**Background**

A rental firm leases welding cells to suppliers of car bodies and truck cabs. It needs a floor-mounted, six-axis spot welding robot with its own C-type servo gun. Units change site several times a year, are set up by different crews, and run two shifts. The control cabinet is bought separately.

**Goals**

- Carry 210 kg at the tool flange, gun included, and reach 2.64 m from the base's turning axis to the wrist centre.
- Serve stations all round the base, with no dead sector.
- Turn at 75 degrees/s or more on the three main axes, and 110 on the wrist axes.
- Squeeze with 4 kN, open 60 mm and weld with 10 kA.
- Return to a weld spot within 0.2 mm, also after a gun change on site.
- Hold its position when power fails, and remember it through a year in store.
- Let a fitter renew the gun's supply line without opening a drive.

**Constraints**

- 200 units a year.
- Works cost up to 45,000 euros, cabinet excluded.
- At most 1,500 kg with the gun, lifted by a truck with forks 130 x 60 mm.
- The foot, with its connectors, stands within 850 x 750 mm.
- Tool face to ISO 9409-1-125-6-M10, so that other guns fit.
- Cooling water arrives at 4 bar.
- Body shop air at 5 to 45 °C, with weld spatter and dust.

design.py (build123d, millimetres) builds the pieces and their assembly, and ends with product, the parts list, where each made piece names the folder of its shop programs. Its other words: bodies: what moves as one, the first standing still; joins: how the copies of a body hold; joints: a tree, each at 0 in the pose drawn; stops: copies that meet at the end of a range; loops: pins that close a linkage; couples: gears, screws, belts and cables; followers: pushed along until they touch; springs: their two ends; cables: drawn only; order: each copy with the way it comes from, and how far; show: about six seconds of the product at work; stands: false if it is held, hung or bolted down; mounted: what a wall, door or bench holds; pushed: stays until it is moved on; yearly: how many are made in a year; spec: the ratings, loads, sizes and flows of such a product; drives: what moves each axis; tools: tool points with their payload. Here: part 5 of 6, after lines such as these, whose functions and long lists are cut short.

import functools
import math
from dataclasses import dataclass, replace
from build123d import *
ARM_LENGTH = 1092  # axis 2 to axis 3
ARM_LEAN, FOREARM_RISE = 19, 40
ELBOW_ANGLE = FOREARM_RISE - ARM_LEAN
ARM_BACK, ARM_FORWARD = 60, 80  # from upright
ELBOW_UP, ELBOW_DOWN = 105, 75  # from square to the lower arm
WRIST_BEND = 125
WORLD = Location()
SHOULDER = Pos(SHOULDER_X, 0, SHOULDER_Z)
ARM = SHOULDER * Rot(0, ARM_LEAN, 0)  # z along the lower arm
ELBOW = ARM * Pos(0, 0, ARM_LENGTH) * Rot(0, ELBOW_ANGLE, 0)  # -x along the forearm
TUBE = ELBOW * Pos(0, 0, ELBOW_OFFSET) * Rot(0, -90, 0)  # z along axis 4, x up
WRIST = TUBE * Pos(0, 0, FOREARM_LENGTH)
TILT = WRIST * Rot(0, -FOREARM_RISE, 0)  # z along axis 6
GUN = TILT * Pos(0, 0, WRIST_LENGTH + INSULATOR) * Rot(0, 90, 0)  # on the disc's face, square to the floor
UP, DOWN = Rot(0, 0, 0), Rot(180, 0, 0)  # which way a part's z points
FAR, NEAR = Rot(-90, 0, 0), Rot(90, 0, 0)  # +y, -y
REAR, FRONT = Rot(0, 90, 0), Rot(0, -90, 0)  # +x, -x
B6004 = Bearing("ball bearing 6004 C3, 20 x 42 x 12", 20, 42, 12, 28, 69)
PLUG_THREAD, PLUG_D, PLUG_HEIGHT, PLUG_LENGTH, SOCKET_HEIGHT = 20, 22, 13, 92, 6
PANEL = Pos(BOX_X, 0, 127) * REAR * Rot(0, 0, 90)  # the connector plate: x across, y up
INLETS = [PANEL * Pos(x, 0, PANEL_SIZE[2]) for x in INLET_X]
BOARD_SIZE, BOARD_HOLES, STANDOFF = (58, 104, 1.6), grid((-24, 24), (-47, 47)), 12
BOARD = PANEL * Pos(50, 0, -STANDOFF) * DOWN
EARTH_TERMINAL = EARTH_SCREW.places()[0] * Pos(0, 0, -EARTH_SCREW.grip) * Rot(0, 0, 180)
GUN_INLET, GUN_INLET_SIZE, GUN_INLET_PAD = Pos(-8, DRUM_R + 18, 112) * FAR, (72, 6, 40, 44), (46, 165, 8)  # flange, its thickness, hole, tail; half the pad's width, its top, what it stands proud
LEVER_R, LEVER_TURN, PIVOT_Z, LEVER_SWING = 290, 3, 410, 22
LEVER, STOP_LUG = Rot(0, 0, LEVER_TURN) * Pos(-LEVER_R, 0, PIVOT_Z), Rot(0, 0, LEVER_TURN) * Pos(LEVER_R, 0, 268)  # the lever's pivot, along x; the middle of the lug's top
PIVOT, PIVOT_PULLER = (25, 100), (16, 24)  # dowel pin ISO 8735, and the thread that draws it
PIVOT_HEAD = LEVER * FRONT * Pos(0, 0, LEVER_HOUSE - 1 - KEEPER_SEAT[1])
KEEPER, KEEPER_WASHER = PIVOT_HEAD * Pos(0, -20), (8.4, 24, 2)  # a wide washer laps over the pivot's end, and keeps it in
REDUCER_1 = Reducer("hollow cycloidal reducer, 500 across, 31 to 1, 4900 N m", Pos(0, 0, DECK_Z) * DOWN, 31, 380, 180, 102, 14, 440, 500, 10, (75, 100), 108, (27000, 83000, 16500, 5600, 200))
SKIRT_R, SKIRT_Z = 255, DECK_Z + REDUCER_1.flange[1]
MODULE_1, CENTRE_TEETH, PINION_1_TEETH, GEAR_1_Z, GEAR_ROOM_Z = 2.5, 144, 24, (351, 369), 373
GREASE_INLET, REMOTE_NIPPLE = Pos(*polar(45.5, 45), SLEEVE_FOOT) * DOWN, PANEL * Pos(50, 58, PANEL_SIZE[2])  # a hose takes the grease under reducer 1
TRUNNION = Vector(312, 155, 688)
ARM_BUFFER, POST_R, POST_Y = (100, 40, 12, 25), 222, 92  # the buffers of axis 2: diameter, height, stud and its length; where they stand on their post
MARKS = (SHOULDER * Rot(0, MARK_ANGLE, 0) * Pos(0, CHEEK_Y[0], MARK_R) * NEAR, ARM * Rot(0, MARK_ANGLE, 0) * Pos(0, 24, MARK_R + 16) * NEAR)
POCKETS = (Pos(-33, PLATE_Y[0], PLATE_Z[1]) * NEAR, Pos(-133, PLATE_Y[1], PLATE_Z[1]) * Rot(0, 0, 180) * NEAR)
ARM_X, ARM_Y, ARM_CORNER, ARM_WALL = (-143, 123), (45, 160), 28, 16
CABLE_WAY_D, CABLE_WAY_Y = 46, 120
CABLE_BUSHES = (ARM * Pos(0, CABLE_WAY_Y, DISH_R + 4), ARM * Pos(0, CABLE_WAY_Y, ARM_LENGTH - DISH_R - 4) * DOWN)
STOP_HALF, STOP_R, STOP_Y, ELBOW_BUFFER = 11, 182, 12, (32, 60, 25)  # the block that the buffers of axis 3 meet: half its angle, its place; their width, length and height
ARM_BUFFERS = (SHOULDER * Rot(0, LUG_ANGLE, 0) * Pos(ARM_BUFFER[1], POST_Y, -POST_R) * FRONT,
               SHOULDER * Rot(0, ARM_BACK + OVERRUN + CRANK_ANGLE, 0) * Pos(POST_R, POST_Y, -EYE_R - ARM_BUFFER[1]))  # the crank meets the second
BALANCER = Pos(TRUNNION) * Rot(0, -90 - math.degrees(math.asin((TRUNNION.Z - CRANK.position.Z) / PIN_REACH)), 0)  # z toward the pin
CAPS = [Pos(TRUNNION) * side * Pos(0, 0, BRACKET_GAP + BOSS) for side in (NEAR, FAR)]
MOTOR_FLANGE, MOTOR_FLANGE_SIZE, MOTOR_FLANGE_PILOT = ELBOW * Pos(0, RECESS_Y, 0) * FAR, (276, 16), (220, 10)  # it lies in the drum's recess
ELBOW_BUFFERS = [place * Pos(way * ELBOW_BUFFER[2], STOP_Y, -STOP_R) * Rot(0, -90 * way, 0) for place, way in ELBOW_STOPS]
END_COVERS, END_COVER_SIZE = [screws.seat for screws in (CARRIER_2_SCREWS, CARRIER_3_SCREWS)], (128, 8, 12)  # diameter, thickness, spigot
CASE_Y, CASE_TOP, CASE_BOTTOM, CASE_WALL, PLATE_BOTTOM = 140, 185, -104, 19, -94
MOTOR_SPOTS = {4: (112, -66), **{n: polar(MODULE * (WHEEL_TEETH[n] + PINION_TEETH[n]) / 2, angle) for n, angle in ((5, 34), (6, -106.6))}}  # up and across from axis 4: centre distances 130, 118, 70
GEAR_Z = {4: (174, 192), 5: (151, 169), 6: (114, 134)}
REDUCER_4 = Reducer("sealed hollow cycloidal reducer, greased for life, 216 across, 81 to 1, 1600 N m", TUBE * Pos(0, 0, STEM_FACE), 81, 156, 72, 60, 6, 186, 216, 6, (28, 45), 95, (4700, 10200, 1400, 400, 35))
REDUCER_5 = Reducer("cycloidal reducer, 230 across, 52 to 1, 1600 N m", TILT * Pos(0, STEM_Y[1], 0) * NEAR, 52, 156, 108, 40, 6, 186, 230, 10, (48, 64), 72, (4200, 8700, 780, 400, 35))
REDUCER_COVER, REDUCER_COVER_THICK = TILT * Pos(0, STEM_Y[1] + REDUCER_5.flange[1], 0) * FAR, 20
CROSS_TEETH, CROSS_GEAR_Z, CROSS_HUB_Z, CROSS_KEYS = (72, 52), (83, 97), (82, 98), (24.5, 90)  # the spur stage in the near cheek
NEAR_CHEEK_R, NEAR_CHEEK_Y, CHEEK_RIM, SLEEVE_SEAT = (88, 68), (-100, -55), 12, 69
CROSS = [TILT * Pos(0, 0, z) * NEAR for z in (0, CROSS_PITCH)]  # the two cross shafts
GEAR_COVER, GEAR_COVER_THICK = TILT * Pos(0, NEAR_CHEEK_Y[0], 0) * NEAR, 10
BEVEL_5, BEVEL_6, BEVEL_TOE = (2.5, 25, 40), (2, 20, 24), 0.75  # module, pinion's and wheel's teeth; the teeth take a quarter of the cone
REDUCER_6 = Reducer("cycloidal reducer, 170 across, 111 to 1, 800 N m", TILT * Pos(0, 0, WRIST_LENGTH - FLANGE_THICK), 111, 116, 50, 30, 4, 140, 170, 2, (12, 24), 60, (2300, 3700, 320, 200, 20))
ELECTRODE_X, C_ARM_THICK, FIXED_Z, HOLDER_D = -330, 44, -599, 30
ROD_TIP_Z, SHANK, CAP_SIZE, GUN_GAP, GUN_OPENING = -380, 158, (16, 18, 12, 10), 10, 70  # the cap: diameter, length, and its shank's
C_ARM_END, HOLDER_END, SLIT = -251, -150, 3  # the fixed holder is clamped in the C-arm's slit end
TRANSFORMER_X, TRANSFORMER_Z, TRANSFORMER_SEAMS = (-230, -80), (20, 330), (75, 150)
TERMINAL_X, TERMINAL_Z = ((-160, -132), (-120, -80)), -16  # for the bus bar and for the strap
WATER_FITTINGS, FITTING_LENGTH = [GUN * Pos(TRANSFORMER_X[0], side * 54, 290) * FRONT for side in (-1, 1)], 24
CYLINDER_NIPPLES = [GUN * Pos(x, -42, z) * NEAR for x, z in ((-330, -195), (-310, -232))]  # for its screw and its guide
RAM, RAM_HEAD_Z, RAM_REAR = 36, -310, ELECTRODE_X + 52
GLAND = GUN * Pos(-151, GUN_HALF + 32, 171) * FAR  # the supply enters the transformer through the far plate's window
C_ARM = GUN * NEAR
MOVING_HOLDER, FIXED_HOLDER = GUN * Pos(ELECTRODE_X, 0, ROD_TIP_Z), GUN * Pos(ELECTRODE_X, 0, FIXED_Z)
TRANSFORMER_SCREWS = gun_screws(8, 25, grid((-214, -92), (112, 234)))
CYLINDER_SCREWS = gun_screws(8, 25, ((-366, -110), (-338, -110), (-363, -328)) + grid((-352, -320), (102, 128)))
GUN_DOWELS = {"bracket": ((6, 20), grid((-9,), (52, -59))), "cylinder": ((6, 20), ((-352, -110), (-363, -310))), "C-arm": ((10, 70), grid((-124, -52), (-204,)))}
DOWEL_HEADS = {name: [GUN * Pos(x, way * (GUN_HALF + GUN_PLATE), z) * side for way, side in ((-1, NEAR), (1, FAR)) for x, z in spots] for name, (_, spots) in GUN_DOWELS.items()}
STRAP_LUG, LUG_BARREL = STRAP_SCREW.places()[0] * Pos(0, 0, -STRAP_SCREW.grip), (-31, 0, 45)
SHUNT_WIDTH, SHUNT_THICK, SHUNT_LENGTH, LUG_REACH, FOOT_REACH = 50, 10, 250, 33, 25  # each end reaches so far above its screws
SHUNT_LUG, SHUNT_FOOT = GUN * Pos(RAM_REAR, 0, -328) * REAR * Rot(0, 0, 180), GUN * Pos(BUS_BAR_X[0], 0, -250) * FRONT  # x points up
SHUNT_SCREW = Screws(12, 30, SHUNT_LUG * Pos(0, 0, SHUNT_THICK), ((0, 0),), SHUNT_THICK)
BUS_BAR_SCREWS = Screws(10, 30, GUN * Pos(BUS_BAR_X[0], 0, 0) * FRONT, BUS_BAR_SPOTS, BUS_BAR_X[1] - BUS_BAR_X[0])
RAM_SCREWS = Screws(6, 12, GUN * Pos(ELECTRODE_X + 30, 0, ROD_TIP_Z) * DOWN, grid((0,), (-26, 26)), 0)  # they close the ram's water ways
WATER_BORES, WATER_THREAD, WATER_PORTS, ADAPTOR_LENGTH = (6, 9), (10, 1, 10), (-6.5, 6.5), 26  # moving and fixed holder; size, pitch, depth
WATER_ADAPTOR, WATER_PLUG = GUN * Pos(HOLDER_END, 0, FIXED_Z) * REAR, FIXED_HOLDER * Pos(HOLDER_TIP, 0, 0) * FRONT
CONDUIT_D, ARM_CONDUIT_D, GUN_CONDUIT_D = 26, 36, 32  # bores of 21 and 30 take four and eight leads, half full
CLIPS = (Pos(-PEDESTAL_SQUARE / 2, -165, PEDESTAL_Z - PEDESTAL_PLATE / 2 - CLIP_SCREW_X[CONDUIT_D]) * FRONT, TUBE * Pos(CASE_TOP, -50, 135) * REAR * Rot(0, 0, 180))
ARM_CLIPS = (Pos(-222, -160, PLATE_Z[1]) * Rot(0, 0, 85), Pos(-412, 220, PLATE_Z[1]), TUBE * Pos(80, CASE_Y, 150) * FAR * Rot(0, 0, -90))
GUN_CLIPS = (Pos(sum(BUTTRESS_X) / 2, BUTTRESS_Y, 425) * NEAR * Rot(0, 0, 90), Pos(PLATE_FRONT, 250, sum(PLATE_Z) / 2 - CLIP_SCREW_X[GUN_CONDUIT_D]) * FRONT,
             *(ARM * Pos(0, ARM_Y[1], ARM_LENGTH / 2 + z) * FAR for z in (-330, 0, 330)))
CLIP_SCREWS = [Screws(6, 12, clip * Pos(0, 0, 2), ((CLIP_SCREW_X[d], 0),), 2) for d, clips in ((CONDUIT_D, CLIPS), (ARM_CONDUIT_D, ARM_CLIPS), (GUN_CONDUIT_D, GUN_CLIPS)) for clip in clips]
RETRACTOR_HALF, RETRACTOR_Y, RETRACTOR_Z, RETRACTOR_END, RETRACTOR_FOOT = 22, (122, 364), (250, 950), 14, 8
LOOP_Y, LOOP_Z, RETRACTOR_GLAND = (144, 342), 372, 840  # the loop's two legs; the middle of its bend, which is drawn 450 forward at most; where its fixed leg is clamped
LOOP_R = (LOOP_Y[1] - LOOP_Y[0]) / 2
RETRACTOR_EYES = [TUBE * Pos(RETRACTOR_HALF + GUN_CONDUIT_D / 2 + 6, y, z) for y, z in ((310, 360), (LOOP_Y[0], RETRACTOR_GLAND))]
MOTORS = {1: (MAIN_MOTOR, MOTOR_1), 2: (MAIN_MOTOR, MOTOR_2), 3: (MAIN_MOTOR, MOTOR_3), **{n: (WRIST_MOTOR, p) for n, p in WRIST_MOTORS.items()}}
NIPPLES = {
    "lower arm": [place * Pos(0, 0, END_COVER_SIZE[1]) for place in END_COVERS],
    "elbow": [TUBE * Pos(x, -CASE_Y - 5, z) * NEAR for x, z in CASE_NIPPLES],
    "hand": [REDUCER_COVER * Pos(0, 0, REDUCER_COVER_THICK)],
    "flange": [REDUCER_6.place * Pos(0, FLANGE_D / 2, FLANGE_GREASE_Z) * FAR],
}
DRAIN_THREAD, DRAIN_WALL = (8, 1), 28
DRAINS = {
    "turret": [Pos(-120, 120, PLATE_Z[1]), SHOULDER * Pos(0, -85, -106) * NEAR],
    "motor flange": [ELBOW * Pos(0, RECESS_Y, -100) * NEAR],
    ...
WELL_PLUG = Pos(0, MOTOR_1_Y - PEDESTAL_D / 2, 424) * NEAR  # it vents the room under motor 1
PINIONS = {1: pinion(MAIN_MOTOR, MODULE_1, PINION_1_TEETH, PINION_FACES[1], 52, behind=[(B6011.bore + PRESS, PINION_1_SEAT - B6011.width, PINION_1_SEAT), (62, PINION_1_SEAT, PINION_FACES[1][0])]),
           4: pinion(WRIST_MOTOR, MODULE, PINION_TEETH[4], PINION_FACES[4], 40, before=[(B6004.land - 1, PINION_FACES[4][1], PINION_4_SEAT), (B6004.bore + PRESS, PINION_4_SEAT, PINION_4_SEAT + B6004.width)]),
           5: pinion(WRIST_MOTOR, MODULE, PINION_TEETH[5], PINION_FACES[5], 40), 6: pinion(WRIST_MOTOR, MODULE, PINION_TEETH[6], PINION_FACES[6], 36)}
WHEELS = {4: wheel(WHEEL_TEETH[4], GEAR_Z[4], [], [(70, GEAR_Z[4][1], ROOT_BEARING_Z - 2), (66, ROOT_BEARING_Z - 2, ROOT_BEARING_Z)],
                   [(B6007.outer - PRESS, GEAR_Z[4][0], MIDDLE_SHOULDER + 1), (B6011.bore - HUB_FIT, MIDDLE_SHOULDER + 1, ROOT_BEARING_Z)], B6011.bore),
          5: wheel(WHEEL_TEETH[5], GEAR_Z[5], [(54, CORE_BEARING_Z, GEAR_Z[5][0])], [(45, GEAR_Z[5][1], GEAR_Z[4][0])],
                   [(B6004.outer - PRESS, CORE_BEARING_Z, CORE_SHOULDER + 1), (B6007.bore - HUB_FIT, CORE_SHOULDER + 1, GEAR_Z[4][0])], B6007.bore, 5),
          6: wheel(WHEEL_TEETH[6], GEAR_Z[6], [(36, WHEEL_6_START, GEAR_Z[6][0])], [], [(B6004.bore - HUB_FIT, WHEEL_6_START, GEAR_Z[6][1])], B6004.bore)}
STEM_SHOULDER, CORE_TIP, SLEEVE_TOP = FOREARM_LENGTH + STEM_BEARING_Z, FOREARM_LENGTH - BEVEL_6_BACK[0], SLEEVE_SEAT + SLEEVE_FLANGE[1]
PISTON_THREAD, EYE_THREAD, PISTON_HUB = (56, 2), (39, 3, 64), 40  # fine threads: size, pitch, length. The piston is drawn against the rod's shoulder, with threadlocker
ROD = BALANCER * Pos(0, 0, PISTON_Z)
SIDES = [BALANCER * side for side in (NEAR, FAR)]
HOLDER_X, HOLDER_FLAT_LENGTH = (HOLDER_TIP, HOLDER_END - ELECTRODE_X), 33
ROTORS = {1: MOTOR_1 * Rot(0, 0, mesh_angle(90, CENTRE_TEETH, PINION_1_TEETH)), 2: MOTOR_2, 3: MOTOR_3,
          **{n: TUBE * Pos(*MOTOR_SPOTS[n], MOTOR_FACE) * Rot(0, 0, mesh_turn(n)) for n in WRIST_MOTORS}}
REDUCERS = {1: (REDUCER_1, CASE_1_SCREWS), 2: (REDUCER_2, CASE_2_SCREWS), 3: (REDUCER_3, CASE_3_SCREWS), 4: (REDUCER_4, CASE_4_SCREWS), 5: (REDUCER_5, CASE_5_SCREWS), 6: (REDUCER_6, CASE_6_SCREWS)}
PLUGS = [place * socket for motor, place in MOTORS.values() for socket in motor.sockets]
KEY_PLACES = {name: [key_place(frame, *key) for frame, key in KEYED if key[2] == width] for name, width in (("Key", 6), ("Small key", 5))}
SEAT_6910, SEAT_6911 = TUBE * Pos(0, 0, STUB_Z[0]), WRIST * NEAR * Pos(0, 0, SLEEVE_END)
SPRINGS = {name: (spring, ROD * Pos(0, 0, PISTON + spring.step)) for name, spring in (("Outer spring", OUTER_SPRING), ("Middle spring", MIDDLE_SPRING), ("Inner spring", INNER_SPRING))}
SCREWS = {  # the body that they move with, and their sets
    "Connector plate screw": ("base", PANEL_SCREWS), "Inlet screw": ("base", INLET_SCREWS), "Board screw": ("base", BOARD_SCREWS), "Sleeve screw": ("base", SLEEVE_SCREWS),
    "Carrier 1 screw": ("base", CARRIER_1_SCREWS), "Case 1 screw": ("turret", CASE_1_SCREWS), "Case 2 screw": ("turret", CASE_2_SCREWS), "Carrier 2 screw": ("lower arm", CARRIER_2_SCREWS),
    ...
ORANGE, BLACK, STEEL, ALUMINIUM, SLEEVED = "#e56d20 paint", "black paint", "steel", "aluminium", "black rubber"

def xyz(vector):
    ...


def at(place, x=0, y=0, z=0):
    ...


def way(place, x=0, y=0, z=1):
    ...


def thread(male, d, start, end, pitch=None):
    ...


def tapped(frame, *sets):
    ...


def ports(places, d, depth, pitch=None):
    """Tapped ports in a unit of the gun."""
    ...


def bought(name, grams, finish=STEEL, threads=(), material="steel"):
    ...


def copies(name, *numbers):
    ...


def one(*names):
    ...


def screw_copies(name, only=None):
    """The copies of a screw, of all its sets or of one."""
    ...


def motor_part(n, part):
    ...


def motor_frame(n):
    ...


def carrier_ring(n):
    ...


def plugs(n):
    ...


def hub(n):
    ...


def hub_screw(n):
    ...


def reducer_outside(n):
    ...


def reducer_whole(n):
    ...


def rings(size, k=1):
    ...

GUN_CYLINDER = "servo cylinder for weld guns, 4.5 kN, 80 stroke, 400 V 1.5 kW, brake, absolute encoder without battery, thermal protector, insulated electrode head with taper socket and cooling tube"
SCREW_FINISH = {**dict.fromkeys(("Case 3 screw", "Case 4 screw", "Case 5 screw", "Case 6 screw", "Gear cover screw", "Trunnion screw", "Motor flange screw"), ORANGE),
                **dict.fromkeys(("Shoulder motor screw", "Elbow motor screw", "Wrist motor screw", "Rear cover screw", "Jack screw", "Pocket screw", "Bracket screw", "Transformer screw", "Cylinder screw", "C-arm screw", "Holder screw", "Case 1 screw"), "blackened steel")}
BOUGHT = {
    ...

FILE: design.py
    "Buffer": bought("polyurethane buffer %d x %d, stud M%d x %d" % ARM_BUFFER, 520, "black rubber", [thread(True, ARM_BUFFER[2], (0, 0, 0), (0, 0, -ARM_BUFFER[3]))], "TPU"),
    "Elbow buffer": bought("polyurethane buffer pad %d x %d x %d, cast on a steel plate" % ELBOW_BUFFER, 115, "#7a3414 rubber", material="TPU"),
    "Vent plug": bought("vent plug M8 x 1, polyamide", 1.8, "red plastic", [thread(True, DRAIN_THREAD[0], (0, 0, 0), (0, 0, -8), DRAIN_THREAD[1])], "PA6"),
    "Hose fitting": bought("straight fitting M6 for 6 mm grease hose", 6, "zinc steel", [thread(True, 6, (0, 0, 0), (0, 0, -6))]),
    "Remote nipple": bought("cone head lubricating nipple M8 x 1 with a tail for 6 mm grease hose", 8, "zinc steel", [thread(True, DRAIN_THREAD[0], (0, 0, 0), (0, 0, -6), DRAIN_THREAD[1])]),
    "Grease nipple": bought("cone head lubricating nipple M6", 3.1, "zinc steel", [thread(True, 6, (0, 0, 0), (0, 0, -5.5))]),
    **{name: bought(f"taper screw plug DIN906 M{d}x{pitch}, {metal}", grams, finish, [thread(True, d, (0, 0, 0), (0, 0, -8), pitch)], metal)
       for name, (d, pitch), metal, finish, grams in (("Drain plug", DRAIN_THREAD, STEEL, "blackened steel", 2.5), ("Water plug", WATER_THREAD[:2], "brass", "brass", 4.2))},
    "Conduit clip": bought("P-clip 26, rubber lined, DIN 3016", 22, "zinc steel"), "Arm conduit clip": bought("P-clip 36, rubber lined, DIN 3016", 29, "zinc steel"),
    "Gun conduit clip": bought("P-clip 32, rubber lined, DIN 3016", 26, "zinc steel"),
    "Retractor": bought("spring retractor for a 32 mm dress pack conduit, 900 reserve, with two guide eyes, a gland and a sliding mouth", 4500, BLACK, material="aluminium"),
    "Cable grommet": bought("slit rubber cable bush 36 x 46 x 20", 18, "black rubber", material="rubber NBR"),
    "Gun inlet": bought("bulkhead supply connector for weld guns: 500 V 100 A, servo power and encoder, earth, two water couplings", 380, BLACK, material="aluminium"),
    "Earth terminal": bought("bare ring terminal 6 mm2, M5", 2.2, "tin", material="copper, tinned"),
    "Lock washer": bought("spring lock washer M5, DIN 127 B, 5.1 x 9.2 x 1.2", 0.4, "zinc steel", material="zinc steel"),
    "Inlet": bought("heavy-duty connector, size 16B bulkhead housing, modules for power (500 V 40 A), brakes and encoders", 320, "grey paint", material="aluminium"),
    "Standoff": bought("hexagon standoff M3 x 12, male and female", 2.4, "brass", [thread(True, 3, (0, 0, 0), (0, 0, -6)), thread(False, 3, (0, 0, STANDOFF), (0, 0, STANDOFF - 7))], "brass"),
    "Transformer": bought("medium-frequency weld transformer with rectifier, 500 V 1000 Hz, 90 kVA, 12 kA, with cable gland, water manifold and thermal fuse", 27000, "white paint",
                          tapped(GUN, *TRANSFORMER_SCREWS, BUS_BAR_SCREWS) + ports(WATER_FITTINGS, WATER_THREAD[0], WATER_THREAD[2], WATER_THREAD[1])),
    "Gun cylinder": bought(GUN_CYLINDER, 14000, BLACK, tapped(GUN, *CYLINDER_SCREWS) + ports(CYLINDER_NIPPLES, 6, 7), "aluminium"),
    "Gun ram": bought(GUN_CYLINDER, 4500, BLACK, tapped(GUN, SHUNT_SCREW, RAM_SCREWS)),
    "Electrode cap": bought("electrode cap 16 x 18 with a 1 in 10 taper shank, CuCrZr", 40, "copper", material="copper"),
    "Water adaptor": bought("electrode water adaptor M10 x 1 with cooling tube and two push-in ports for 8 mm hose", 120, BLACK, [thread(True, WATER_THREAD[0], (0, 0, 0), (0, 0, -8), WATER_THREAD[1])], "brass"),
    "Strap lug": bought("angled copper cable lug, 500 mm2, for M12", 480, "copper", material="copper"),
    "Shunt lug": bought("pressed end of a laminated copper shunt 50 x 10, for M12, tinned", 245, "tin", material="copper"),
    "Shunt foot": bought("pressed end of a laminated copper shunt 50 x 10, for two M10, sleeved", 205, SLEEVED, material="copper"),
    "Water fitting": bought("straight push-in fitting M10 x 1 for 8 mm hose", 18, "nickel", [thread(True, WATER_THREAD[0], (0, 0, 0), (0, 0, -8), WATER_THREAD[1])], "brass"),
    "Cylinder nipple": bought("cone head lubricating nipple M6 on a 14 mm hexagon extension", 20, "zinc steel", [thread(True, 6, (0, 0, 0), (0, 0, -5.5))]),
    **{name: {"bought": f"ISO4762 M{sets[1].d}x{sets[1].length}", **({"finish": SCREW_FINISH[name]} if name in SCREW_FINISH else {})} for name, sets in SCREWS.items()}}
PLANNED_THREADS = {"Piston": [thread(False, PISTON_THREAD[0], (0, 0, 0), (0, 0, PISTON_HUB - 4), PISTON_THREAD[1])],
                   "Piston rod": [thread(True, PISTON_THREAD[0], (0, 0, 0), (0, 0, PISTON_HUB - 4), PISTON_THREAD[1])]}

PINION_BEARINGS, COILS = {1: rings(6011, 2), 4: rings(6004, 7)}, one(*SPRINGS)
BODIES = {
    "base": [*one("Base", "Reducer 1 carrier", "Sleeve flange", "Cable sleeve", "Gun inlet", "Hose fitting", "Remote nipple"), carrier_ring(1)],
    "lever": one("Stop lever", "Lever sleeve"),
    "turret": [*one("Turret", "Outer ring 6820", "Sleeve seal", "Zero mark", "Conduit clip", "Lever pivot", "Keeper washer", "Vent plug", "Case 1 O-ring", "Case 2 O-ring"), "Outer ring 6011-2", *reducer_outside(1), *reducer_outside(2),
               *motor_frame(1), *motor_frame(2), *plugs(1), *plugs(2), *copies("Fork loop", 1, 2, 3, 4), *copies("Fork bar", 1, 2, 3, 4), *copies("Trunnion cap", 1, 2), *copies("Buffer", 1, 2),
               *copies("Arm conduit clip", 1, 2), *copies("Gun conduit clip", 1, 2), *copies("Clip screw", 1, 3, 4, 6, 7), *screw_copies("Mark screw", 0), *copies("Drain plug", 1, 2), *copies("Main motor O-ring", 1, 2)],
    "lower arm": [*one("Lower arm", "Reducer 2 carrier", "Reducer 3 carrier", "Balancer pin", "Rod eye ball"), *copies("End cover", 1, 2), *copies("End cover O-ring", 1, 2), *copies("Grease nipple", 1, 2),
                  "Zero mark-2", *screw_copies("Mark screw", 1), *copies("Cable grommet", 1, 2), *copies("Gun conduit clip", 3, 4, 5), *copies("Clip screw", 8, 9, 10), carrier_ring(2), carrier_ring(3)],
    "forearm": [*one("Elbow housing", "Forearm", "Motor plate", "Elbow motor flange", "Outer ring 6011"), *copies("Outer ring 6004", 1, 7), *reducer_outside(3), *reducer_outside(4),
                *(copy for n in (3, 4, 5, 6) for copy in motor_frame(n) + plugs(n)), *copies("Plate dowel", 1, 2), *copies("Grease nipple", 3, 4), *copies("Elbow buffer", 1, 2), *copies("Clip screw", 2, 5),
                "Conduit clip-2", "Arm conduit clip-3", "Drain plug-3", *one("Retractor", "Case 3 O-ring", "Case 4 O-ring", "Motor flange O-ring"), *(motor_part(n, "O-ring") for n in (3, 4, 5, 6))],
    "wrist": [*one("Wrist body", "Reducer 4 carrier", "Reducer 5 carrier", "Bearing spacer", "Stub shim", "Outer ring 6207", "Outer ring 6910", "Outer ring 6911", "Wrist seal"), "Drain plug-4", carrier_ring(4), carrier_ring(5)],
    "hand": [*one("Tilting housing", "Gear cover", "Reducer cover", "Case 5 O-ring", "Case 6 O-ring", "Inner ring 6911"), *copies("Drain plug", 5, 6), *reducer_outside(5), *reducer_outside(6),
             *copies("Cross sleeve", 1, 2), *copies("Cross sleeve O-ring", 1, 2), *copies("Outer ring 6004", 3, 4, 5, 6), "Grease nipple-5"],
    "flange": [*one("Tool flange", "Reducer 6 carrier", "Insulating disc", "Gun bracket", "C-arm", "Fixed holder", "Transformer", "Gun cylinder"), *copies("Side plate", 1, 2), *copies("Arm spacer", 1, 2),
               *copies("Tool dowel", 1, 2), *copies("Gun dowel", *range(1, 9)), *copies("C-arm dowel", 1, 2, 3, 4), *copies("Insulating bush", *range(1, 7)), *copies("Tool washer", *range(1, 7)),
               *one("Water adaptor", "Water plug", "Strap lug", "Bus bar", "Shunt foot"), *copies("Water fitting", 1, 2), *copies("Cylinder nipple", 1, 2), "Electrode cap-2", "Grease nipple-6", carrier_ring(6)],
    "ram": one("Gun ram", "Moving holder", "Electrode cap", "Shunt lug"),
    "centre gear": one("Reducer 1 input", "Inner ring 6820"),

    **{f"rotor {n}": [motor_part(n, "rotor"), hub(n), *screw_copies(*hub_screw(n)), *PINION_BEARINGS.get(n, [])[:1]] for n in MOTORS},
    "outer shaft": [*one("Outer shaft", "Wheel 4", "Reducer 4 input", "Inner ring 6011", "Outer ring 6007"), *copies("Key", 1, 2)],
    "middle shaft": [*one("Middle shaft", "Middle stub", "Wheel 5", "Bevel pinion 5", "Pinion 5 shim", "Inner ring 6007", "Inner ring 6207", "Inner ring 6910", "Thrust bearing", "Small key"), *copies("Needle bearing", 1, 2), "Outer ring 6004-2", "Key-3"],
    "core shaft": [*one("Core shaft", "Core stub", "Wheel 6", "Bevel pinion 6", "Pinion 6 shim"), *copies("Inner ring 6004", 1, 2), *copies("Support ring", 1, 2), "Key-4", "Small key-2"],
    "input 5": [*one("Reducer 5 input", "Bevel wheel 5", "Wheel 5 shim"), "Key-7"],
    "input 6": ["Reducer 6 input-1", "Bevel pinion 6-2", "Pinion 6 shim-2", "Small key-5"],
    "first cross shaft": [*one("Cross shaft", "Large cross gear", "Bevel wheel 6", "Wheel 6 shim"), *copies("Inner ring 6004", 3, 4), "Key-5", "Small key-3"],
    "second cross shaft": ["Cross shaft-2", "Small cross gear-1", "Bevel wheel 6-2", "Wheel 6 shim-2", *copies("Inner ring 6004", 5, 6), "Key-6", "Small key-4"],
    "barrel": [*one("Barrel", "Front cover", "Rod guide", "Rear cover", "Guide tube", "Lifting lug", "Rod bush"), *COILS, *copies("Trunnion boss", 1, 2), *copies("Trunnion bush", 1, 2)],
    "rod": [*one("Piston rod", "Piston", "Rod eye", "Eye nut"), *copies("Guide bush", 1, 2)]}
BODIES = {body: members + [copy for name, sets in SCREWS.items() if sets[0] == body for copy in screw_copies(name)] for body, members in BODIES.items()}

PRESSED = {  # each seat with what is pressed or shrunk on or into it
    "Sleeve flange-1": one("Cable sleeve"), "Turret-1": one("Sleeve seal", "Lever pivot"), "Stop lever-1": one("Lever sleeve"), "Reducer 1 input-1": one("Inner ring 6820"), "Lower arm-1": copies("Cable grommet", 1, 2),
    "Elbow housing-1": copies("Plate dowel", 1, 2), "Forearm-1": one("Outer ring 6011"), "Wrist body-1": one("Outer ring 6911", "Wrist seal"), **{hub(n): bearing[:1] for n, bearing in PINION_BEARINGS.items()},
    "Outer shaft-1": one("Wheel 4", "Inner ring 6011"), "Wheel 4-1": one("Outer ring 6007"), "Wheel 5-1": ["Outer ring 6004-2"],
    "Middle shaft-1": one("Wheel 5", "Inner ring 6007"), "Middle stub-1": [*one("Inner ring 6207", "Inner ring 6910", "Bevel pinion 5"), *copies("Needle bearing", 1, 2)],
    "Core shaft-1": [*one("Wheel 6"), *copies("Inner ring 6004", 1, 2)], "Core stub-1": one("Bevel pinion 6"),
    "Cross sleeve-1": [*copies("Outer ring 6004", 3, 4), "Inner ring 6911-1"], "Cross sleeve-2": copies("Outer ring 6004", 5, 6),
    "Cross shaft-1": [*one("Large cross gear", "Bevel wheel 6"), *copies("Inner ring 6004", 3, 4)], "Cross shaft-2": ["Small cross gear-1", "Bevel wheel 6-2", *copies("Inner ring 6004", 5, 6)],
    "Reducer 5 input-1": one("Bevel wheel 5"), "Reducer 6 input-1": ["Bevel pinion 6-2"], "Tool flange-1": one("Tool dowel"),
    "Gun bracket-1": ["Tool dowel-2", *copies("Gun dowel", 1, 2, 3, 4)], "Gun cylinder-1": copies("Gun dowel", 5, 6, 7, 8), "C-arm-1": copies("C-arm dowel", 1, 2, 3, 4),
    "Rod guide-1": one("Rod bush"), "Rear cover-1": one("Guide tube"), "Piston rod-1": copies("Guide bush", 1, 2), "Trunnion boss-1": ["Trunnion bush-1"], "Trunnion boss-2": ["Trunnion bush-2"],
    "Gun ram-1": one("Moving holder"), "Moving holder-1": ["Electrode cap-1"], "Fixed holder-1": ["Electrode cap-2"]}
CLAMPED = {"C-arm-1": one("Fixed holder")}
WELDED = {"Barrel-1": [*one("Front cover", "Lifting lug"), *copies("Trunnion boss", 1, 2)], "Front cover-1": one("Rod guide"), **{f"Fork bar-{k}": copies("Fork loop", k - (k + 1) % 2, k + k % 2) for k in (1, 2, 3, 4)}}


def hinge(name, on, moves, place, limits=None):
    return {"name": name, "type": "hinge", "on": on, "moves": moves, "at": at(place), "axis": way(place), **({"range": list(limits)} if limits else {})}


JOINTS = [
    hinge("axis 1", "base", "turret", Pos(0, 0, SKIRT_Z), (-180, 180)),
    hinge("axis 2", "turret", "lower arm", SHOULDER * FAR, (-ARM_FORWARD - ARM_LEAN, ARM_BACK - ARM_LEAN)),
    hinge("axis 3", "lower arm", "forearm", ELBOW * FAR, (-ELBOW_DOWN - ELBOW_ANGLE, ELBOW_UP - ELBOW_ANGLE)),
    hinge("axis 4", "forearm", "wrist", REDUCER_4.place, (-360, 360)),
    hinge("axis 5", "wrist", "hand", WRIST * FAR, (FOREARM_RISE - WRIST_BEND, FOREARM_RISE + WRIST_BEND)),
    hinge("axis 6", "hand", "flange", REDUCER_6.place, (-360, 360)),
    {"name": "gun", "type": "slide", "on": "flange", "moves": "ram", "at": at(MOVING_HOLDER), "axis": way(GUN), "range": [-GUN_GAP, GUN_OPENING - GUN_GAP]},
    hinge("centre gear", "turret", "centre gear", REDUCER_1.place),
    *(hinge(f"rotor {n}", "turret" if n < 3 else "forearm", f"rotor {n}", place) for n, place in ROTORS.items()),
    *(hinge(f"{shaft} shaft", "forearm", f"{shaft} shaft", TUBE * Pos(0, 0, GEAR_Z[n][0])) for n, shaft in ((4, "outer"), (5, "middle"), (6, "core"))),
    hinge("input 5", "hand", "input 5", REDUCER_5.place), hinge("input 6", "hand", "input 6", REDUCER_6.place),
    hinge("first cross shaft", "hand", "first cross shaft", CROSS[0] * Pos(0, 0, SLEEVE_SEAT)), hinge("second cross shaft", "hand", "second cross shaft", CROSS[1] * Pos(0, 0, SLEEVE_SEAT)),
    hinge("stop lever", "turret", "lever", LEVER * REAR, (-LEVER_SWING, LEVER_SWING)),
    hinge("trunnion", "turret", "barrel", Pos(TRUNNION) * FAR, (-11, 35)),
    {"name": "rod", "type": "slide", "on": "barrel", "moves": "rod", "at": at(ROD), "axis": way(ROD), "range": [-25, 217]}]


def geared(follows, drive, ratio, between, unit=False):
    return {"follows": follows, "drive": drive, "ratio": ratio, "between": between, **({"unit": True} if unit else {})}


def reduced(follows, n, sense):
    return geared(follows, f"axis {n}", sense * REDUCERS[n][0].ratio, one(f"Reducer {n} input", f"Reducer {n} carrier"), True)


STAGE = {1: CENTRE_TEETH / PINION_1_TEETH, **{n: WHEELS[n].teeth / PINIONS[n].teeth for n in WHEELS}}
BEVEL_STAGE, CROSS_STAGE = {5: BEVEL_5[2] / BEVEL_5[1], 6: BEVEL_6[2] / BEVEL_6[1]}, CROSS_TEETH[1] / CROSS_TEETH[0]
# The wrist's shafts share one axis, so the controller adds axis 4's turn to motors 5 and 6, and axis 5's to motor 6; each couple here holds with the axes before it at rest
# Reducer 5's case turns with the hand, which takes one from its ratio
COUPLES = [
    reduced("centre gear", 1, 1), geared("rotor 1", "centre gear", -STAGE[1], one("Pinion 1", "Reducer 1 input")), reduced("rotor 2", 2, 1), reduced("rotor 3", 3, -1),
    reduced("outer shaft", 4, 1), geared("rotor 4", "outer shaft", -STAGE[4], one("Pinion 4", "Wheel 4")),
    reduced("input 5", 5, 1), geared("middle shaft", "input 5", -BEVEL_STAGE[5] * (1 - 1 / REDUCER_5.ratio), one("Bevel pinion 5", "Bevel wheel 5")), geared("rotor 5", "middle shaft", -STAGE[5], one("Pinion 5", "Wheel 5")),
    reduced("input 6", 6, 1), geared("second cross shaft", "input 6", -1 / BEVEL_STAGE[6], ["Bevel wheel 6-2", "Bevel pinion 6-2"]),
    geared("first cross shaft", "second cross shaft", -CROSS_STAGE, one("Large cross gear", "Small cross gear")),
    geared("core shaft", "first cross shaft", BEVEL_STAGE[6], one("Bevel pinion 6", "Bevel wheel 6")), geared("rotor 6", "core shaft", -STAGE[6], one("Pinion 6", "Wheel 6"))]
# Rated and peak torque, N m, and speed, degrees a second: the lesser of what motor and reducer give at total ratios of 186, 211, 211, 138, 142 and 90, with 15 per cent lost
RATINGS = {1: (4500, 11000, 95), 2: (4900, 12250, 85), 3: (4900, 12250, 85), 4: (1400, 3500, 125), 5: (1400, 3500, 125), 6: (800, 2000, 190)}
TURNS_WITH = {5: {"with": "axis 4"}, 6: {"with": "axis 5"}}


def put(names, place, travel, sense=1):
    """They come along the z of place."""
    return {"put": names if isinstance(names, list) else [names], "from": way(place, z=sense), "travel": travel}


def screw_in(name, only=None, reach=2):
    return [put(screw_copies(name, k), s.seat, s.length + s.sunk + reach) for k, s in enumerate(SCREWS[name][1:]) if only in (None, k)]


def built(name, steps, place, travel, sense=1):
    """A group that is built aside, and then put in."""
    return [{"group": name, "steps": [{"put": steps[0]}, *steps[1:]]}, put("@" + name, place, travel, sense)]


def key_in(name, k, out=0):
    """A key drops into its seat; out: how far it comes from the rear, inside the gear case."""
    return {"put": [f"{name}-{k}"], "path": [way(KEY_PLACES[name][k - 1], z=8), *([way(TUBE, z=-out)] if out else [])]}


def motor_in(n, screws, travel):
    place = MOTORS[n][1]
    pinion_in = built(f"pinion {n}", [[hub(n)], put(PINION_BEARINGS[n], place, 115, -1 if n == 1 else 1)], place, 90) if n in PINION_BEARINGS else [put(hub(n), place, 90)]
    steps = [[*motor_frame(n), motor_part(n, "rotor")], put(motor_part(n, "O-ring"), place, 6), *pinion_in, *screw_in(*hub_screw(n), reach=110)]
    return [*built(f"motor {n}", steps, place, travel, -1), *screw_in(*screws), *(put(copy, socket, 10) for copy, socket in zip(plugs(n), PLUGS[2 * n - 2:]))]


def reducer_in(n, travel, sense, *more):
    """A reducer gets its O-rings on the bench."""
    place = REDUCERS[n][0].place
    seals = [put(carrier_ring(n), place, 3), put(f"Case {n} O-ring-1", place, 14, -1)]
    return built(f"reducer {n}", [reducer_whole(n), *seals, *more], place, travel, sense)


def drains_in(body, first):
    return [put(f"Drain plug-{k}", place, 10) for k, place in enumerate(DRAINS[body], first)]


def cross_drive(k):
    """The outer bearing is pressed on the shaft, then into the sleeve by its outer ring; the inner one goes on both at once."""
    place, first = CROSS[k - 1], 2 * k + 1
    shaft_in = built(f"cross shaft {k}", [[f"Cross shaft-{k}"], put(rings(6004, first + 1), place, 70, -1)], place, 80)
    steps = [[f"Cross sleeve-{k}"], *shaft_in, put(rings(6004, first), place, 30, -1), put(f"Wheel 6 shim-{k}", place, 18, -1), key_in("Small key", k + 2),
             put(f"Bevel wheel 6-{k}", place, 20, -1), key_in("Key", k + 4), put(one("Large cross gear", "Small cross gear")[k - 1], place, 25), put(f"Cross sleeve O-ring-{k}", place, 50, -1)]
    return [*built(f"cross drive {k}", steps, place, 110), *screw_in("Cross sleeve screw", k - 1, reach=CROSS_HUB_Z[1] - SLEEVE_TOP + 2)]


def clip_on(k, side=UP):
    clip = (copies("Conduit clip", 1, 2) + copies("Arm conduit clip", 1, 2, 3) + copies("Gun conduit clip", 1, 2, 3, 4, 5))[k - 1]
    return [put(clip, CLIP_SCREWS[k - 1].seat * side, 10), *screw_in("Clip screw", k - 1)]


def end_cover(k):
    place = END_COVERS[k - 1]
    return [*built(f"end cover {k}", [[f"End cover-{k}"], put(f"End cover O-ring-{k}", place, 10, -1), put(f"Grease nipple-{k}", place, 8)], place, 80), *screw_in("End cover screw", k - 1)]


def dowels_in(piece, name, first):
    return [put(f"{piece}-{k}", place, GUN_DOWELS[name][0][1] + 2) for k, place in enumerate(DOWEL_HEADS[name], first)]


def fork_pocket(k):
    place = POCKETS[k - 1]
    steps = [[f"Fork loop-{2 * k - 1}"], put(copies("Fork bar", 2 * k - 1, 2 * k), place * REAR, 10), put(f"Fork loop-{2 * k}", place * REAR, 10)]
    return [*built(f"fork pocket {k}", steps, place, 80), *screw_in("Pocket screw", k - 1)]


PANEL_STEPS = [one("Connector plate"), put(copies("Inlet", 1, 2), PANEL, 25), *screw_in("Inlet screw"), put("Remote nipple-1", PANEL, 18), put(copies("Standoff", 1, 2, 3, 4), BOARD, 8), put("Earth terminal-1", BOARD, 8), put("Lock washer-1", BOARD, 8), *screw_in("Earth screw"),
               put("Backup board-1", BOARD, 10), *screw_in("Board screw")]
TURRET_STEPS = [one("Turret"), put("Sleeve seal-1", UP, 12), *reducer_in(1, 55, 1, put(rings(6820), UP, 15)), *screw_in("Case 1 screw"),
                *built("lever", [one("Stop lever"), put("Lever sleeve-1", DOWN, 70)], DOWN, 100), put("Lever pivot-1", PIVOT_HEAD, PIVOT[1] + 2), put("Keeper washer-1", KEEPER, 5), *screw_in("Keeper screw"),
                *built("sleeve", [one("Sleeve flange"), put("Cable sleeve-1", UP, 30), put("Hose fitting-1", DOWN, 8)], DOWN, 185), *screw_in("Sleeve screw")]
STUB_STEPS = [one("Middle stub"), put(rings(6207), TUBE, 50), put("Bearing spacer-1", TUBE, 125, -1), put(rings(6910), TUBE, 14, -1), put("Needle bearing-1", TUBE, 70, -1), put("Needle bearing-2", TUBE, 14),
              put("Pinion 5 shim-1", TUBE, 32), key_in("Key", 3), put("Bevel pinion 5-1", TUBE, 35), put("Core stub-1", TUBE, 190, -1), put("Thrust bearing-1", TUBE, 22), put("Pinion 6 shim-1", TUBE, 18), key_in("Small key", 2), put("Bevel pinion 6-1", TUBE, 20)]
WRIST_STEPS = [one("Wrist body"), put(rings(6911), SEAT_6911, 22), put("Wrist seal-1", SEAT_6911, 9), *drains_in("wrist", 4), *built("stubs", STUB_STEPS, TUBE, 200, -1), put("Stub shim-1", TUBE, 8, -1), *reducer_in(4, 10, -1), *screw_in("Carrier 4 screw")]
HAND_STEPS = [put("Tilting housing-1", TILT, 220), *cross_drive(1), *cross_drive(2), put("Gear cover-1", GEAR_COVER, 10), *screw_in("Gear cover screw"), *drains_in("gear cover", 5), *drains_in("hand", 6),
              *reducer_in(5, 80, -1, put("Wheel 5 shim-1", REDUCER_5.place, 20), key_in("Key", 7), put("Bevel wheel 5-1", REDUCER_5.place, 25)), *screw_in("Carrier 5 screw"), put("Reducer cover-1", REDUCER_COVER, 12), *screw_in("Case 5 screw"), put("Grease nipple-5", REDUCER_COVER, 8),
              *reducer_in(6, 60, 1, put("Pinion 6 shim-2", TILT, 17, -1), key_in("Small key", 5), put("Bevel pinion 6-2", TILT, 20, -1)), *screw_in("Case 6 screw"), put("Tool flange-1", TILT, 10), *screw_in("Carrier 6 screw"), put("Tool dowel-1", TILT, 12), put("Grease nipple-6", NIPPLES["flange"][0], 8)]
# The wheels and their bearings are pressed on while the forearm is open, so each shaft is backed at its front end; then the wrist slides on
SHAFT_STEPS = [*built("outer shaft", [one("Outer shaft"), key_in("Key", 2)], TUBE, 800), key_in("Key", 1, 130), put("Wheel 4-1", TUBE, 140, -1),
               put("Middle shaft-1", TUBE, 830), put(rings(6007), TUBE, 100, -1), key_in("Small key", 1, 80), put("Wheel 5-1", TUBE, 85, -1),
               put("Core shaft-1", TUBE, 965), put(rings(6004, 2), TUBE, 60, -1), put("Support ring-2", TUBE, 45, -1), key_in("Key", 4, 40), put("Wheel 6-1", TUBE, 45, -1), put("Support ring-1", TUBE, 16, -1), put(rings(6004), TUBE, 14, -1)]
UPPER_ARM_STEPS = [one("Elbow housing"), put(copies("Grease nipple", 3, 4), NIPPLES["elbow"][0], 8), *(put(f"Elbow buffer-{k}", place, 10) for k, place in enumerate(ELBOW_BUFFERS, 1)), *screw_in("Buffer screw"),
                   *built("forearm", [one("Forearm"), put(rings(6011), TUBE, 20, -1)], TUBE, 12), *screw_in("Forearm screw"), *SHAFT_STEPS,
                   put(copies("Plate dowel", 1, 2), TUBE, 12, -1), {"put": one("Motor plate"), "path": [way(TUBE, z=-B6004.width - 1), way(TUBE, 40, 0, 0)]}, *screw_in("Motor plate screw"),
                   *built("wrist", WRIST_STEPS, TUBE, 175), *screw_in("Case 4 screw"), *HAND_STEPS, *reducer_in(3, 100, 1), *screw_in("Case 3 screw"),
                   *built("motor flange", [one("Elbow motor flange"), put("Motor flange O-ring-1", MOTOR_FLANGE, 8), *drains_in("motor flange", 3)], MOTOR_FLANGE, 50, -1), *screw_in("Motor flange screw"),
                   *motor_in(6, ("Wrist motor screw", 2), 75), *motor_in(5, ("Wrist motor screw", 1), 95), *motor_in(4, ("Wrist motor screw", 0), 135), *clip_on(2), *clip_on(5),
                   put("Retractor-1", TUBE * FAR, 10), *screw_in("Retractor screw")]
# The eye is set to length and locked on the bench. A press holds the piston down on the springs while the rod is screwed into it by its flats
ROD_STEPS = [one("Piston rod"), put("Guide bush-2", ROD, 84, -1), put("Guide bush-1", ROD, 42, -1), *built("eye", [one("Rod eye", "Rod eye ball"), put("Eye nut-1", ROD, EYE_THREAD[2] + 22, -1)], ROD, EYE_THREAD[2] + 2)]
BALANCER_STEPS = [one("Barrel"), *built("front cover", [one("Front cover"), put("Rod guide-1", BALANCER, 26, -1)], BALANCER, 90), put("Lifting lug-1", BALANCER * REAR, 10), *(put(f"Trunnion boss-{k}", side, 10) for k, side in enumerate(SIDES, 1)),
                  *(put(f"Trunnion bush-{k}", side, 22) for k, side in enumerate(SIDES, 1)), put("Rod bush-1", BALANCER, 94), *built("rod", ROD_STEPS, BALANCER, 490), put(COILS, BALANCER, 505, -1),
                  put("Piston-1", BALANCER, 80, -1), *built("rear cover", [one("Rear cover"), put("Guide tube-1", BALANCER, 370, -1)], BALANCER, 340, -1), *screw_in("Rear cover screw"), *screw_in("Jack screw")]
ELECTRODE_STEPS = [one("Fixed holder"), put("Water plug-1", WATER_PLUG, 10), put("Water adaptor-1", WATER_ADAPTOR, HOLDER_X[1]), put("Electrode cap-2", GUN, 12)]
C_ARM_STEPS = [one("C-arm"), *built("fixed electrode", ELECTRODE_STEPS, GUN * FRONT, HOLDER_END - C_ARM_END + ADAPTOR_LENGTH + 2), *screw_in("Holder screw"), put("Strap lug-1", GUN, 10), *screw_in("Strap screw")]
CYLINDER_STEPS = [one("Gun cylinder", "Gun ram"), put("Moving holder-1", GUN, SHANK + 10, -1), put("Electrode cap-1", GUN, 12, -1), put("Shunt lug-1", SHUNT_LUG, 10), *screw_in("Shunt screw"), *screw_in("Ram screw"),
                  put(copies("Cylinder nipple", 1, 2), C_ARM, 8)]
TRANSFORMER_STEPS = [one("Transformer"), put("Bus bar-1", SHUNT_FOOT, 10), *screw_in("Bus bar screw"), put("Shunt foot-1", SHUNT_FOOT, 10), *screw_in("Shunt foot screw"), put(copies("Water fitting", 1, 2), SHUNT_FOOT, 10)]
GUN_STEPS = [["Side plate-2"], *built("transformer", TRANSFORMER_STEPS, C_ARM, 35), put("Arm spacer-2", C_ARM, 35), *screw_in("Transformer screw", 1), *built("cylinder", CYLINDER_STEPS, C_ARM, 10), *screw_in("Cylinder screw", 1),
             *built("C-arm", C_ARM_STEPS, C_ARM, 60), *screw_in("C-arm screw", 1), put("Arm spacer-1", C_ARM, 10), put("Side plate-1", C_ARM, 10),
             *screw_in("Transformer screw", 0), *screw_in("Cylinder screw", 0), *screw_in("C-arm screw", 0), *dowels_in("Gun dowel", "cylinder", 5), *dowels_in("C-arm dowel", "C-arm", 1)]
ORDER = [{"put": one("Base")}, put("Gun inlet-1", GUN_INLET, GUN_INLET_SIZE[3] + 2), *screw_in("Gun inlet screw"), *built("turret", TURRET_STEPS, UP, 50), *screw_in("Carrier 1 screw"), *built("connector plate", PANEL_STEPS, PANEL, 30), *screw_in("Connector plate screw"),
         *fork_pocket(1), *fork_pocket(2), *(step for k in (1, 3, 4, 7) for step in clip_on(k)), *clip_on(6, REAR), *drains_in("turret", 1), put("Vent plug-1", WELL_PLUG, 10),
         put("Zero mark-1", MARKS[0], 5), *screw_in("Mark screw", 0), *(put(f"Buffer-{k}", place, ARM_BUFFER[3] + 2) for k, place in enumerate(ARM_BUFFERS, 1)),
         *reducer_in(2, 80, 1), *screw_in("Case 2 screw"), *motor_in(2, ("Shoulder motor screw", 1), 150), *motor_in(1, ("Shoulder motor screw", 0), 175),
         *built("lower arm", [one("Lower arm"), put("Zero mark-2", MARKS[1], 5), *screw_in("Mark screw", 1), *(put(f"Cable grommet-{k}", place, 28, -1) for k, place in enumerate(CABLE_BUSHES, 1)),
                              *clip_on(8), *clip_on(9), *clip_on(10)], FAR, 30),
         *screw_in("Carrier 2 screw"), *end_cover(1), *built("upper arm", UPPER_ARM_STEPS, NEAR, 110), *screw_in("Carrier 3 screw"), *end_cover(2), *motor_in(3, ("Elbow motor screw", 0), 205),
         *built("balancer", BALANCER_STEPS, BALANCER, 560, -1), *(put(f"Trunnion cap-{k}", cap, 62) for k, cap in enumerate(CAPS, 1)), *screw_in("Trunnion screw"),
         put("Balancer pin-1", FAR, 100), *screw_in("Pin screw"), put("Insulating disc-1", TILT, 14),
         *built("gun bracket", [one("Gun bracket"), put("Tool dowel-2", TILT, 12, -1), put(copies("Insulating bush", *range(1, 7)), TILT, 42), put(copies("Tool washer", *range(1, 7)), TILT, 16)], TILT, 14), *screw_in("Tool screw"),
         *built("gun", GUN_STEPS, TILT, 45), *screw_in("Bracket screw"), *dowels_in("Gun dowel", "bracket", 1)]


def cable(d, finish, *stations):
    """Stations are (body, frame, point) or (body, frame, point, direction); without a direction the cable runs from the station before toward the one after."""
    points = [Vector(*at(frame, *point)) for _, frame, point, *_ in stations]
    through = []
    for k, (body, frame, _, *given) in enumerate(stations):
        heading = Vector(*way(frame, *given[0])) if given else (points[k] - points[k - 1]).normalized() + (points[k + 1] - points[k]).normalized()
        through.append([body, xyz(points[k]), xyz(heading.normalized())])
    return {"d": d, "finish": finish, "through": through}


def lead(n, k, *stations):
    """From a conduit to a motor's power plug (k = 0) or its signal plug (k = 1)."""
    body = "turret" if n < 3 else "forearm"
    plug = (body, PLUGS[2 * n - 2 + k], (PLUG_LENGTH, 0, SOCKET_HEIGHT + PLUG_HEIGHT), (-1, 0, 0))
    return cable((9, 6)[k], ("#b4501e rubber", "black rubber")[k], *[(body, *station) for station in stations], plug)


def shunt_strand(y):
    foot, lug = ((GUN.inverse() * end * Pos(reach, 0, SHUNT_THICK / 2)).position for end, reach in ((SHUNT_FOOT, FOOT_REACH), (SHUNT_LUG, LUG_REACH)))
    radius = (foot.X - lug.X) / 2
    crown = (SHUNT_LENGTH - math.pi * radius + foot.Z + lug.Z) / 2 + radius
    return cable(SHUNT_THICK, SLEEVED, ("flange", GUN, (foot.X, y, foot.Z), (0, 0, 1)), ("flange", GUN, (lug.X + radius, y, crown), (-1, 0, 0)), ("ram", GUN, (lug.X, y, crown - radius - 10), (0, 0, -1)),
                 ("ram", GUN, (lug.X, y, lug.Z), (0, 0, -1)))


CONDUIT, HOSE, EARTH_LEAD = "#6c7078 plastic", "#a01828 rubber", "#9bb52a rubber"
ON_CLIP, ON_ARM_CLIP, ON_GUN_CLIP = ((0, 0, d / 2 + 2) for d in (CONDUIT_D, ARM_CONDUIT_D, GUN_CONDUIT_D))
BEND, STRAP_D = 110, 28  # the bend radius of the arm's conduit
ON_AXIS = CABLE_WAY_Y + BEND  # the harness crosses axes 2 and 3 along them, so it only twists
GUN_WAY_Y, GUN_WAY_OFFSET = ARM_Y[1] + ON_GUN_CLIP[2], 36  # the gun's conduit on the lower arm's far face, and beside each axis
FORK_1_2, FORK_3, FORK_4, FORK_5_6 = (-207, -205, 694), (88, -165, 140), CASE_TOP + ON_CLIP[2], (0, 30, ON_ARM_CLIP[2])  # where the leads leave the conduits: on the turret, on the elbow, above axis 4, past the last clip
# Supply, from the cabinet through the two inlets; the cabinet holds the drives, their fuses and the stop circuit, which cuts the drives and drops the brakes
#   drives: three-phase 400 V, 15 A rated and 38 A peak to each of motors 1 to 3 (2.5 mm2), 7 A and 21 A to each of motors 4 to 6 (1 mm2), with an earth core each
#   brakes: 24 V, 1.3 A each on axes 1 to 3, 0.9 A each on axes 4 to 6, in the power leads
#   encoders and thermal switches: 5 V, 0.15 A each, in the signal leads; 3.3 V, 0.05 mA each from the backup board while the cabinet is off
#   first inlet and conduit: motors 1 and 2; second inlet and the arm's conduit: motors 3 to 6, with a branch from the elbow's far side to motors 3 and 4
#   gun, through its own inlet in the base and its own conduit: 500 V 1000 Hz, 220 A in pulses (16 mm2), the seventh drive's 400 V 4 A, 24 V and encoder line, earth, and water at 4 bar
CABLES = [
    cable(CONDUIT_D, CONDUIT, ("base", INLETS[0], (0, 0, -20), (0, 0, -1)), ("base", WORLD, (148, -16, 120), (-1, 0.2, 0)), ("base", WORLD, (5, 23, 226), (-0.2, 0, 1)), ("turret", WORLD, (6, 18, 470), (-0.1, -0.1, 1)),
          ("turret", WORLD, (-85, -56, 533), (-1, -0.8, -0.6)), ("turret", CLIPS[0], ON_CLIP, (0, -1, 0)), ("turret", WORLD, (-168, -248, 529), (-0.8, -0.2, 1)), ("turret", WORLD, FORK_1_2, (0, 0, 1))),
    cable(ARM_CONDUIT_D, CONDUIT, ("base", INLETS[1], (0, 0, -20), (0, 0, -1)), ("base", WORLD, (135, -12, 82), (-1, 0, 0.1)), ("base", WORLD, (8, -16, 218), (0, 0, 1)), ("turret", WORLD, (15, -10, 396), (-0.2, -0.3, 1)),
          ("turret", WORLD, (-62, -103, 468), (-0.9, -1, -0.2)), ("turret", ARM_CLIPS[0], ON_ARM_CLIP, (0, 1, 0)), ("turret", WORLD, (-345, -118, 414), (-1, 0.8, 0)), ("turret", WORLD, (-440, 60, 412), (0, 1, 0)),
          ("turret", ARM_CLIPS[1], ON_ARM_CLIP, (0, 1, 0)), ("turret", WORLD, (-362, 368, 546), (0.37, 0, 1)), ("lower arm", ARM, (0, ON_AXIS, 0), (0, -1, 0)),
          ("lower arm", ARM, (0, CABLE_WAY_Y, BEND), (0, 0, 1)), ("lower arm", ARM, (0, CABLE_WAY_Y, ARM_LENGTH - BEND), (0, 0, 1)), ("lower arm", ARM, (0, ON_AXIS, ARM_LENGTH), (0, 1, 0)),
          ("forearm", ELBOW, (-131, 334, 99), (-1, -0.6, 0.9)), ("forearm", ARM_CLIPS[2], ON_ARM_CLIP, (0, 1, 0)), ("forearm", ARM_CLIPS[2], FORK_5_6, (0, 1, 0))),
    cable(CONDUIT_D, CONDUIT, ("forearm", ARM_CLIPS[2], FORK_5_6, (0, 1, 0)), ("forearm", TUBE, (200, 131, 142), (1, -1, -0.1)), ("forearm", TUBE, (222, 41, 136), (-0.25, -1, 0)),
          ("forearm", CLIPS[1], ON_CLIP, (0, 1, 0)), ("forearm", TUBE, (180, -158, 98), (-0.9, -1, -0.6)), ("forearm", TUBE, (54, -180, 26), (-1, 0.1, -0.8)), ("forearm", ELBOW, FORK_3, (0.5, -0.15, -1))),
    lead(1, 0, (WORLD, (-205, -205, 660), (0.5, -1, 0.5))), lead(1, 1, (WORLD, FORK_1_2, (0, 0, 1)), (WORLD, (-165, -265, 790))),
    lead(2, 0, (WORLD, FORK_1_2, (0, 0, 1)), (WORLD, (-180, -252, 765))), lead(2, 1, (WORLD, FORK_1_2, (0, 0, 1)), (WORLD, (-170, -330, 752))),
    lead(3, 0, (ELBOW, FORK_3, (0.25, -0.5, -1)), (ELBOW, (132, -270, 108))), lead(3, 1, (ELBOW, FORK_3, (0.25, -0.5, -1)), (ELBOW, (140, -360, 82))),
    *(lead(4, k, (TUBE, (FORK_4, MOTOR_SPOTS[4][1] + side, 131), (0, 0, -1))) for k, side in enumerate((-22, 22))),
    *(lead(5, k, (ARM_CLIPS[2], FORK_5_6, (-0.5, 1, 0)), (TUBE, (185, y, 85))) for k, y in enumerate((135, 150))),
    *(lead(6, k, (ARM_CLIPS[2], FORK_5_6, (-1, 0.3, 0)), (TUBE, point)) for k, point in enumerate(((35, 135, 65), (10, 170, 70)))),
    cable(6, SLEEVED, ("base", REMOTE_NIPPLE, (0, 0, -16), (0, 0, -1)), ("base", WORLD, (200, 60, 165)), ("base", WORLD, (85, 50, 150)), ("base", GREASE_INLET, (0, 0, 16), (0, 0, -1))),  # the grease hose of axis 1
    *(cable(3, "red rubber", ("base", BOARD, (x, -38, 10), (0, 0, 1)), ("base", BOARD, (x - 30, -50, 50)), ("base", inlet, (8, 30, -20), (0, 0, 1))) for x, inlet in zip((-10, 10), INLETS)),
    cable(3.5, EARTH_LEAD, ("base", EARTH_TERMINAL, (18, 0, 2.75), (1, 0, 0)), ("base", INLETS[0], (22, -50, -42)), ("base", INLETS[0], (-8, -32, -20), (0, 0, 1))),
    cable(3.5, EARTH_LEAD, ("base", INLETS[0], (4, -24, -20), (0, 0, -1)), ("base", INLETS[0], (29, -26, -44)), ("base", INLETS[1], (4, -28, -20), (0, 0, 1))),

    # The gun's conduit passes axis 1 in the sleeve, and crosses axes 2 and 3 along them, beside the arm's
    # The retractor's loop gives it 900 more, for a whole turn either way of axes 4 and 6 together; with the gun on, the controller holds their sum to that, and keeps the gun off the retractor
    cable(GUN_CONDUIT_D, CONDUIT, ("base", GUN_INLET, (0, 0, 20 - GUN_INLET_SIZE[3]), (0, 0, -1)), ("base", WORLD, (-9, 130, 113), (0, -1, 0.1)), ("base", WORLD, (-19, 11, 200), (0, -0.3, 1)), ("turret", WORLD, (-18, 4, 376), (0.1, 0, 1)),
          ("turret", WORLD, (-80, -51, 481), (-1, -0.8, 0.2)), ("turret", WORLD, (-142, -100, 459), (-1, -0.7, -1)), ("turret", GUN_CLIPS[0], ON_GUN_CLIP, (0, 1, 0)), ("turret", WORLD, (-355, -107, 450), (-1, 0.2, 0.1)),
          ("turret", WORLD, (-483, 23, 420), (-0.1, 1, -0.4)), ("turret", GUN_CLIPS[1], ON_GUN_CLIP, (0, 1, 0)), ("turret", WORLD, (-405, 455, 495), (0.6, 0.5, 1)), ("lower arm", ARM, (0, GUN_WAY_Y + BEND, GUN_WAY_OFFSET), (0, -1, 0)),
          ("lower arm", ARM, (0, GUN_WAY_Y, GUN_WAY_OFFSET + BEND), (0, 0, 1)), ("lower arm", ARM, (0, GUN_WAY_Y, ARM_LENGTH - GUN_WAY_OFFSET - BEND), (0, 0, 1)), ("lower arm", ARM, (0, GUN_WAY_Y + BEND, ARM_LENGTH - GUN_WAY_OFFSET), (0, 1, 0)),
          ("forearm", ELBOW, (-40, 445, 200), (-0.5, -0.3, 1)), *(("forearm", eye, (0, 0, 0), (0, 0, 1)) for eye in RETRACTOR_EYES), ("forearm", TUBE, (RETRACTOR_HALF, sum(LOOP_Y) / 2, RETRACTOR_GLAND + LOOP_R), (-0.2, 1, 0)), ("forearm", TUBE, (0, LOOP_Y[1], RETRACTOR_GLAND), (0, 0, -1)),
          ("forearm", TUBE, (0, LOOP_Y[1], LOOP_Z), (0, 0, -1)), ("forearm", TUBE, (0, sum(LOOP_Y) / 2, LOOP_Z - LOOP_R), (0, -1, 0)),
          ("forearm", TUBE, (0, LOOP_Y[0], LOOP_Z), (0, 0, 1)), ("forearm", TUBE, (0, LOOP_Y[0], RETRACTOR_Z[1]), (0, 0, 1)),
          ("wrist", WRIST, (10, 215, -70)), ("hand", TILT, (90, 290, 120)), ("flange", GUN, (-40, 240, 171), (-1, -0.1, 0)), ("flange", GLAND, (0, 0, 0), (0, 0, -1))),
    cable(9, SLEEVED, ("flange", GUN, (TRANSFORMER_X[0], 0, 305), (-1, 0, 0)), ("flange", GUN, (ELECTRODE_X + 60, 0, 262), (0, 0, -1))),
    # The weld current, 12 kA in pulses, in 500 mm2 of sleeved copper: bus bar and shunt to the ram, a strap to the C-arm
    *(shunt_strand(y) for y in range((SHUNT_THICK - SHUNT_WIDTH) // 2, SHUNT_WIDTH // 2, SHUNT_THICK)),
    cable(STRAP_D, SLEEVED, ("flange", GUN, (sum(TERMINAL_X[1]) / 2, 0, TERMINAL_Z), (0, 0, -1)), ("flange", STRAP_LUG, LUG_BARREL, (0, 0, -1))),
    # Cooling water from the transformer's manifold to the fixed holder and back, and to the ram and back
    *(cable(8, HOSE, ("flange", GUN, (-155 + x, -45, TRANSFORMER_Z[0]), (0, 0, -1)), ("flange", GUN, (-88 + 0.7 * x, -29, -150), (0, 0, -1)), ("flange", GUN, (-88 + 0.7 * x, -29, -258), (0, 0, -1)),
            ("flange", GUN, (-66 + 0.7 * x, -27, -440)), ("flange", GUN, (-71 + x, -32, -548), (-0.1, -0.1, -1)), ("flange", WATER_ADAPTOR, (x, 0, ADAPTOR_LENGTH), (0, 0.3, -1))) for x in WATER_PORTS),
    *(cable(8, HOSE, ("flange", fitting, (0, 0, FITTING_LENGTH), (0, 0, 1)), ("flange", GUN, (-292, side * 54, 245), (0, 0, -1)), ("flange", GUN, (-262, side * 54, -60)), ("flange", GUN, (-250, side * 50, -200)),
            ("ram", GUN, (-283, side * 33, RAM_HEAD_Z), (0, 0, -1))) for side, fitting in zip((-1, 1), WATER_FITTINGS))]
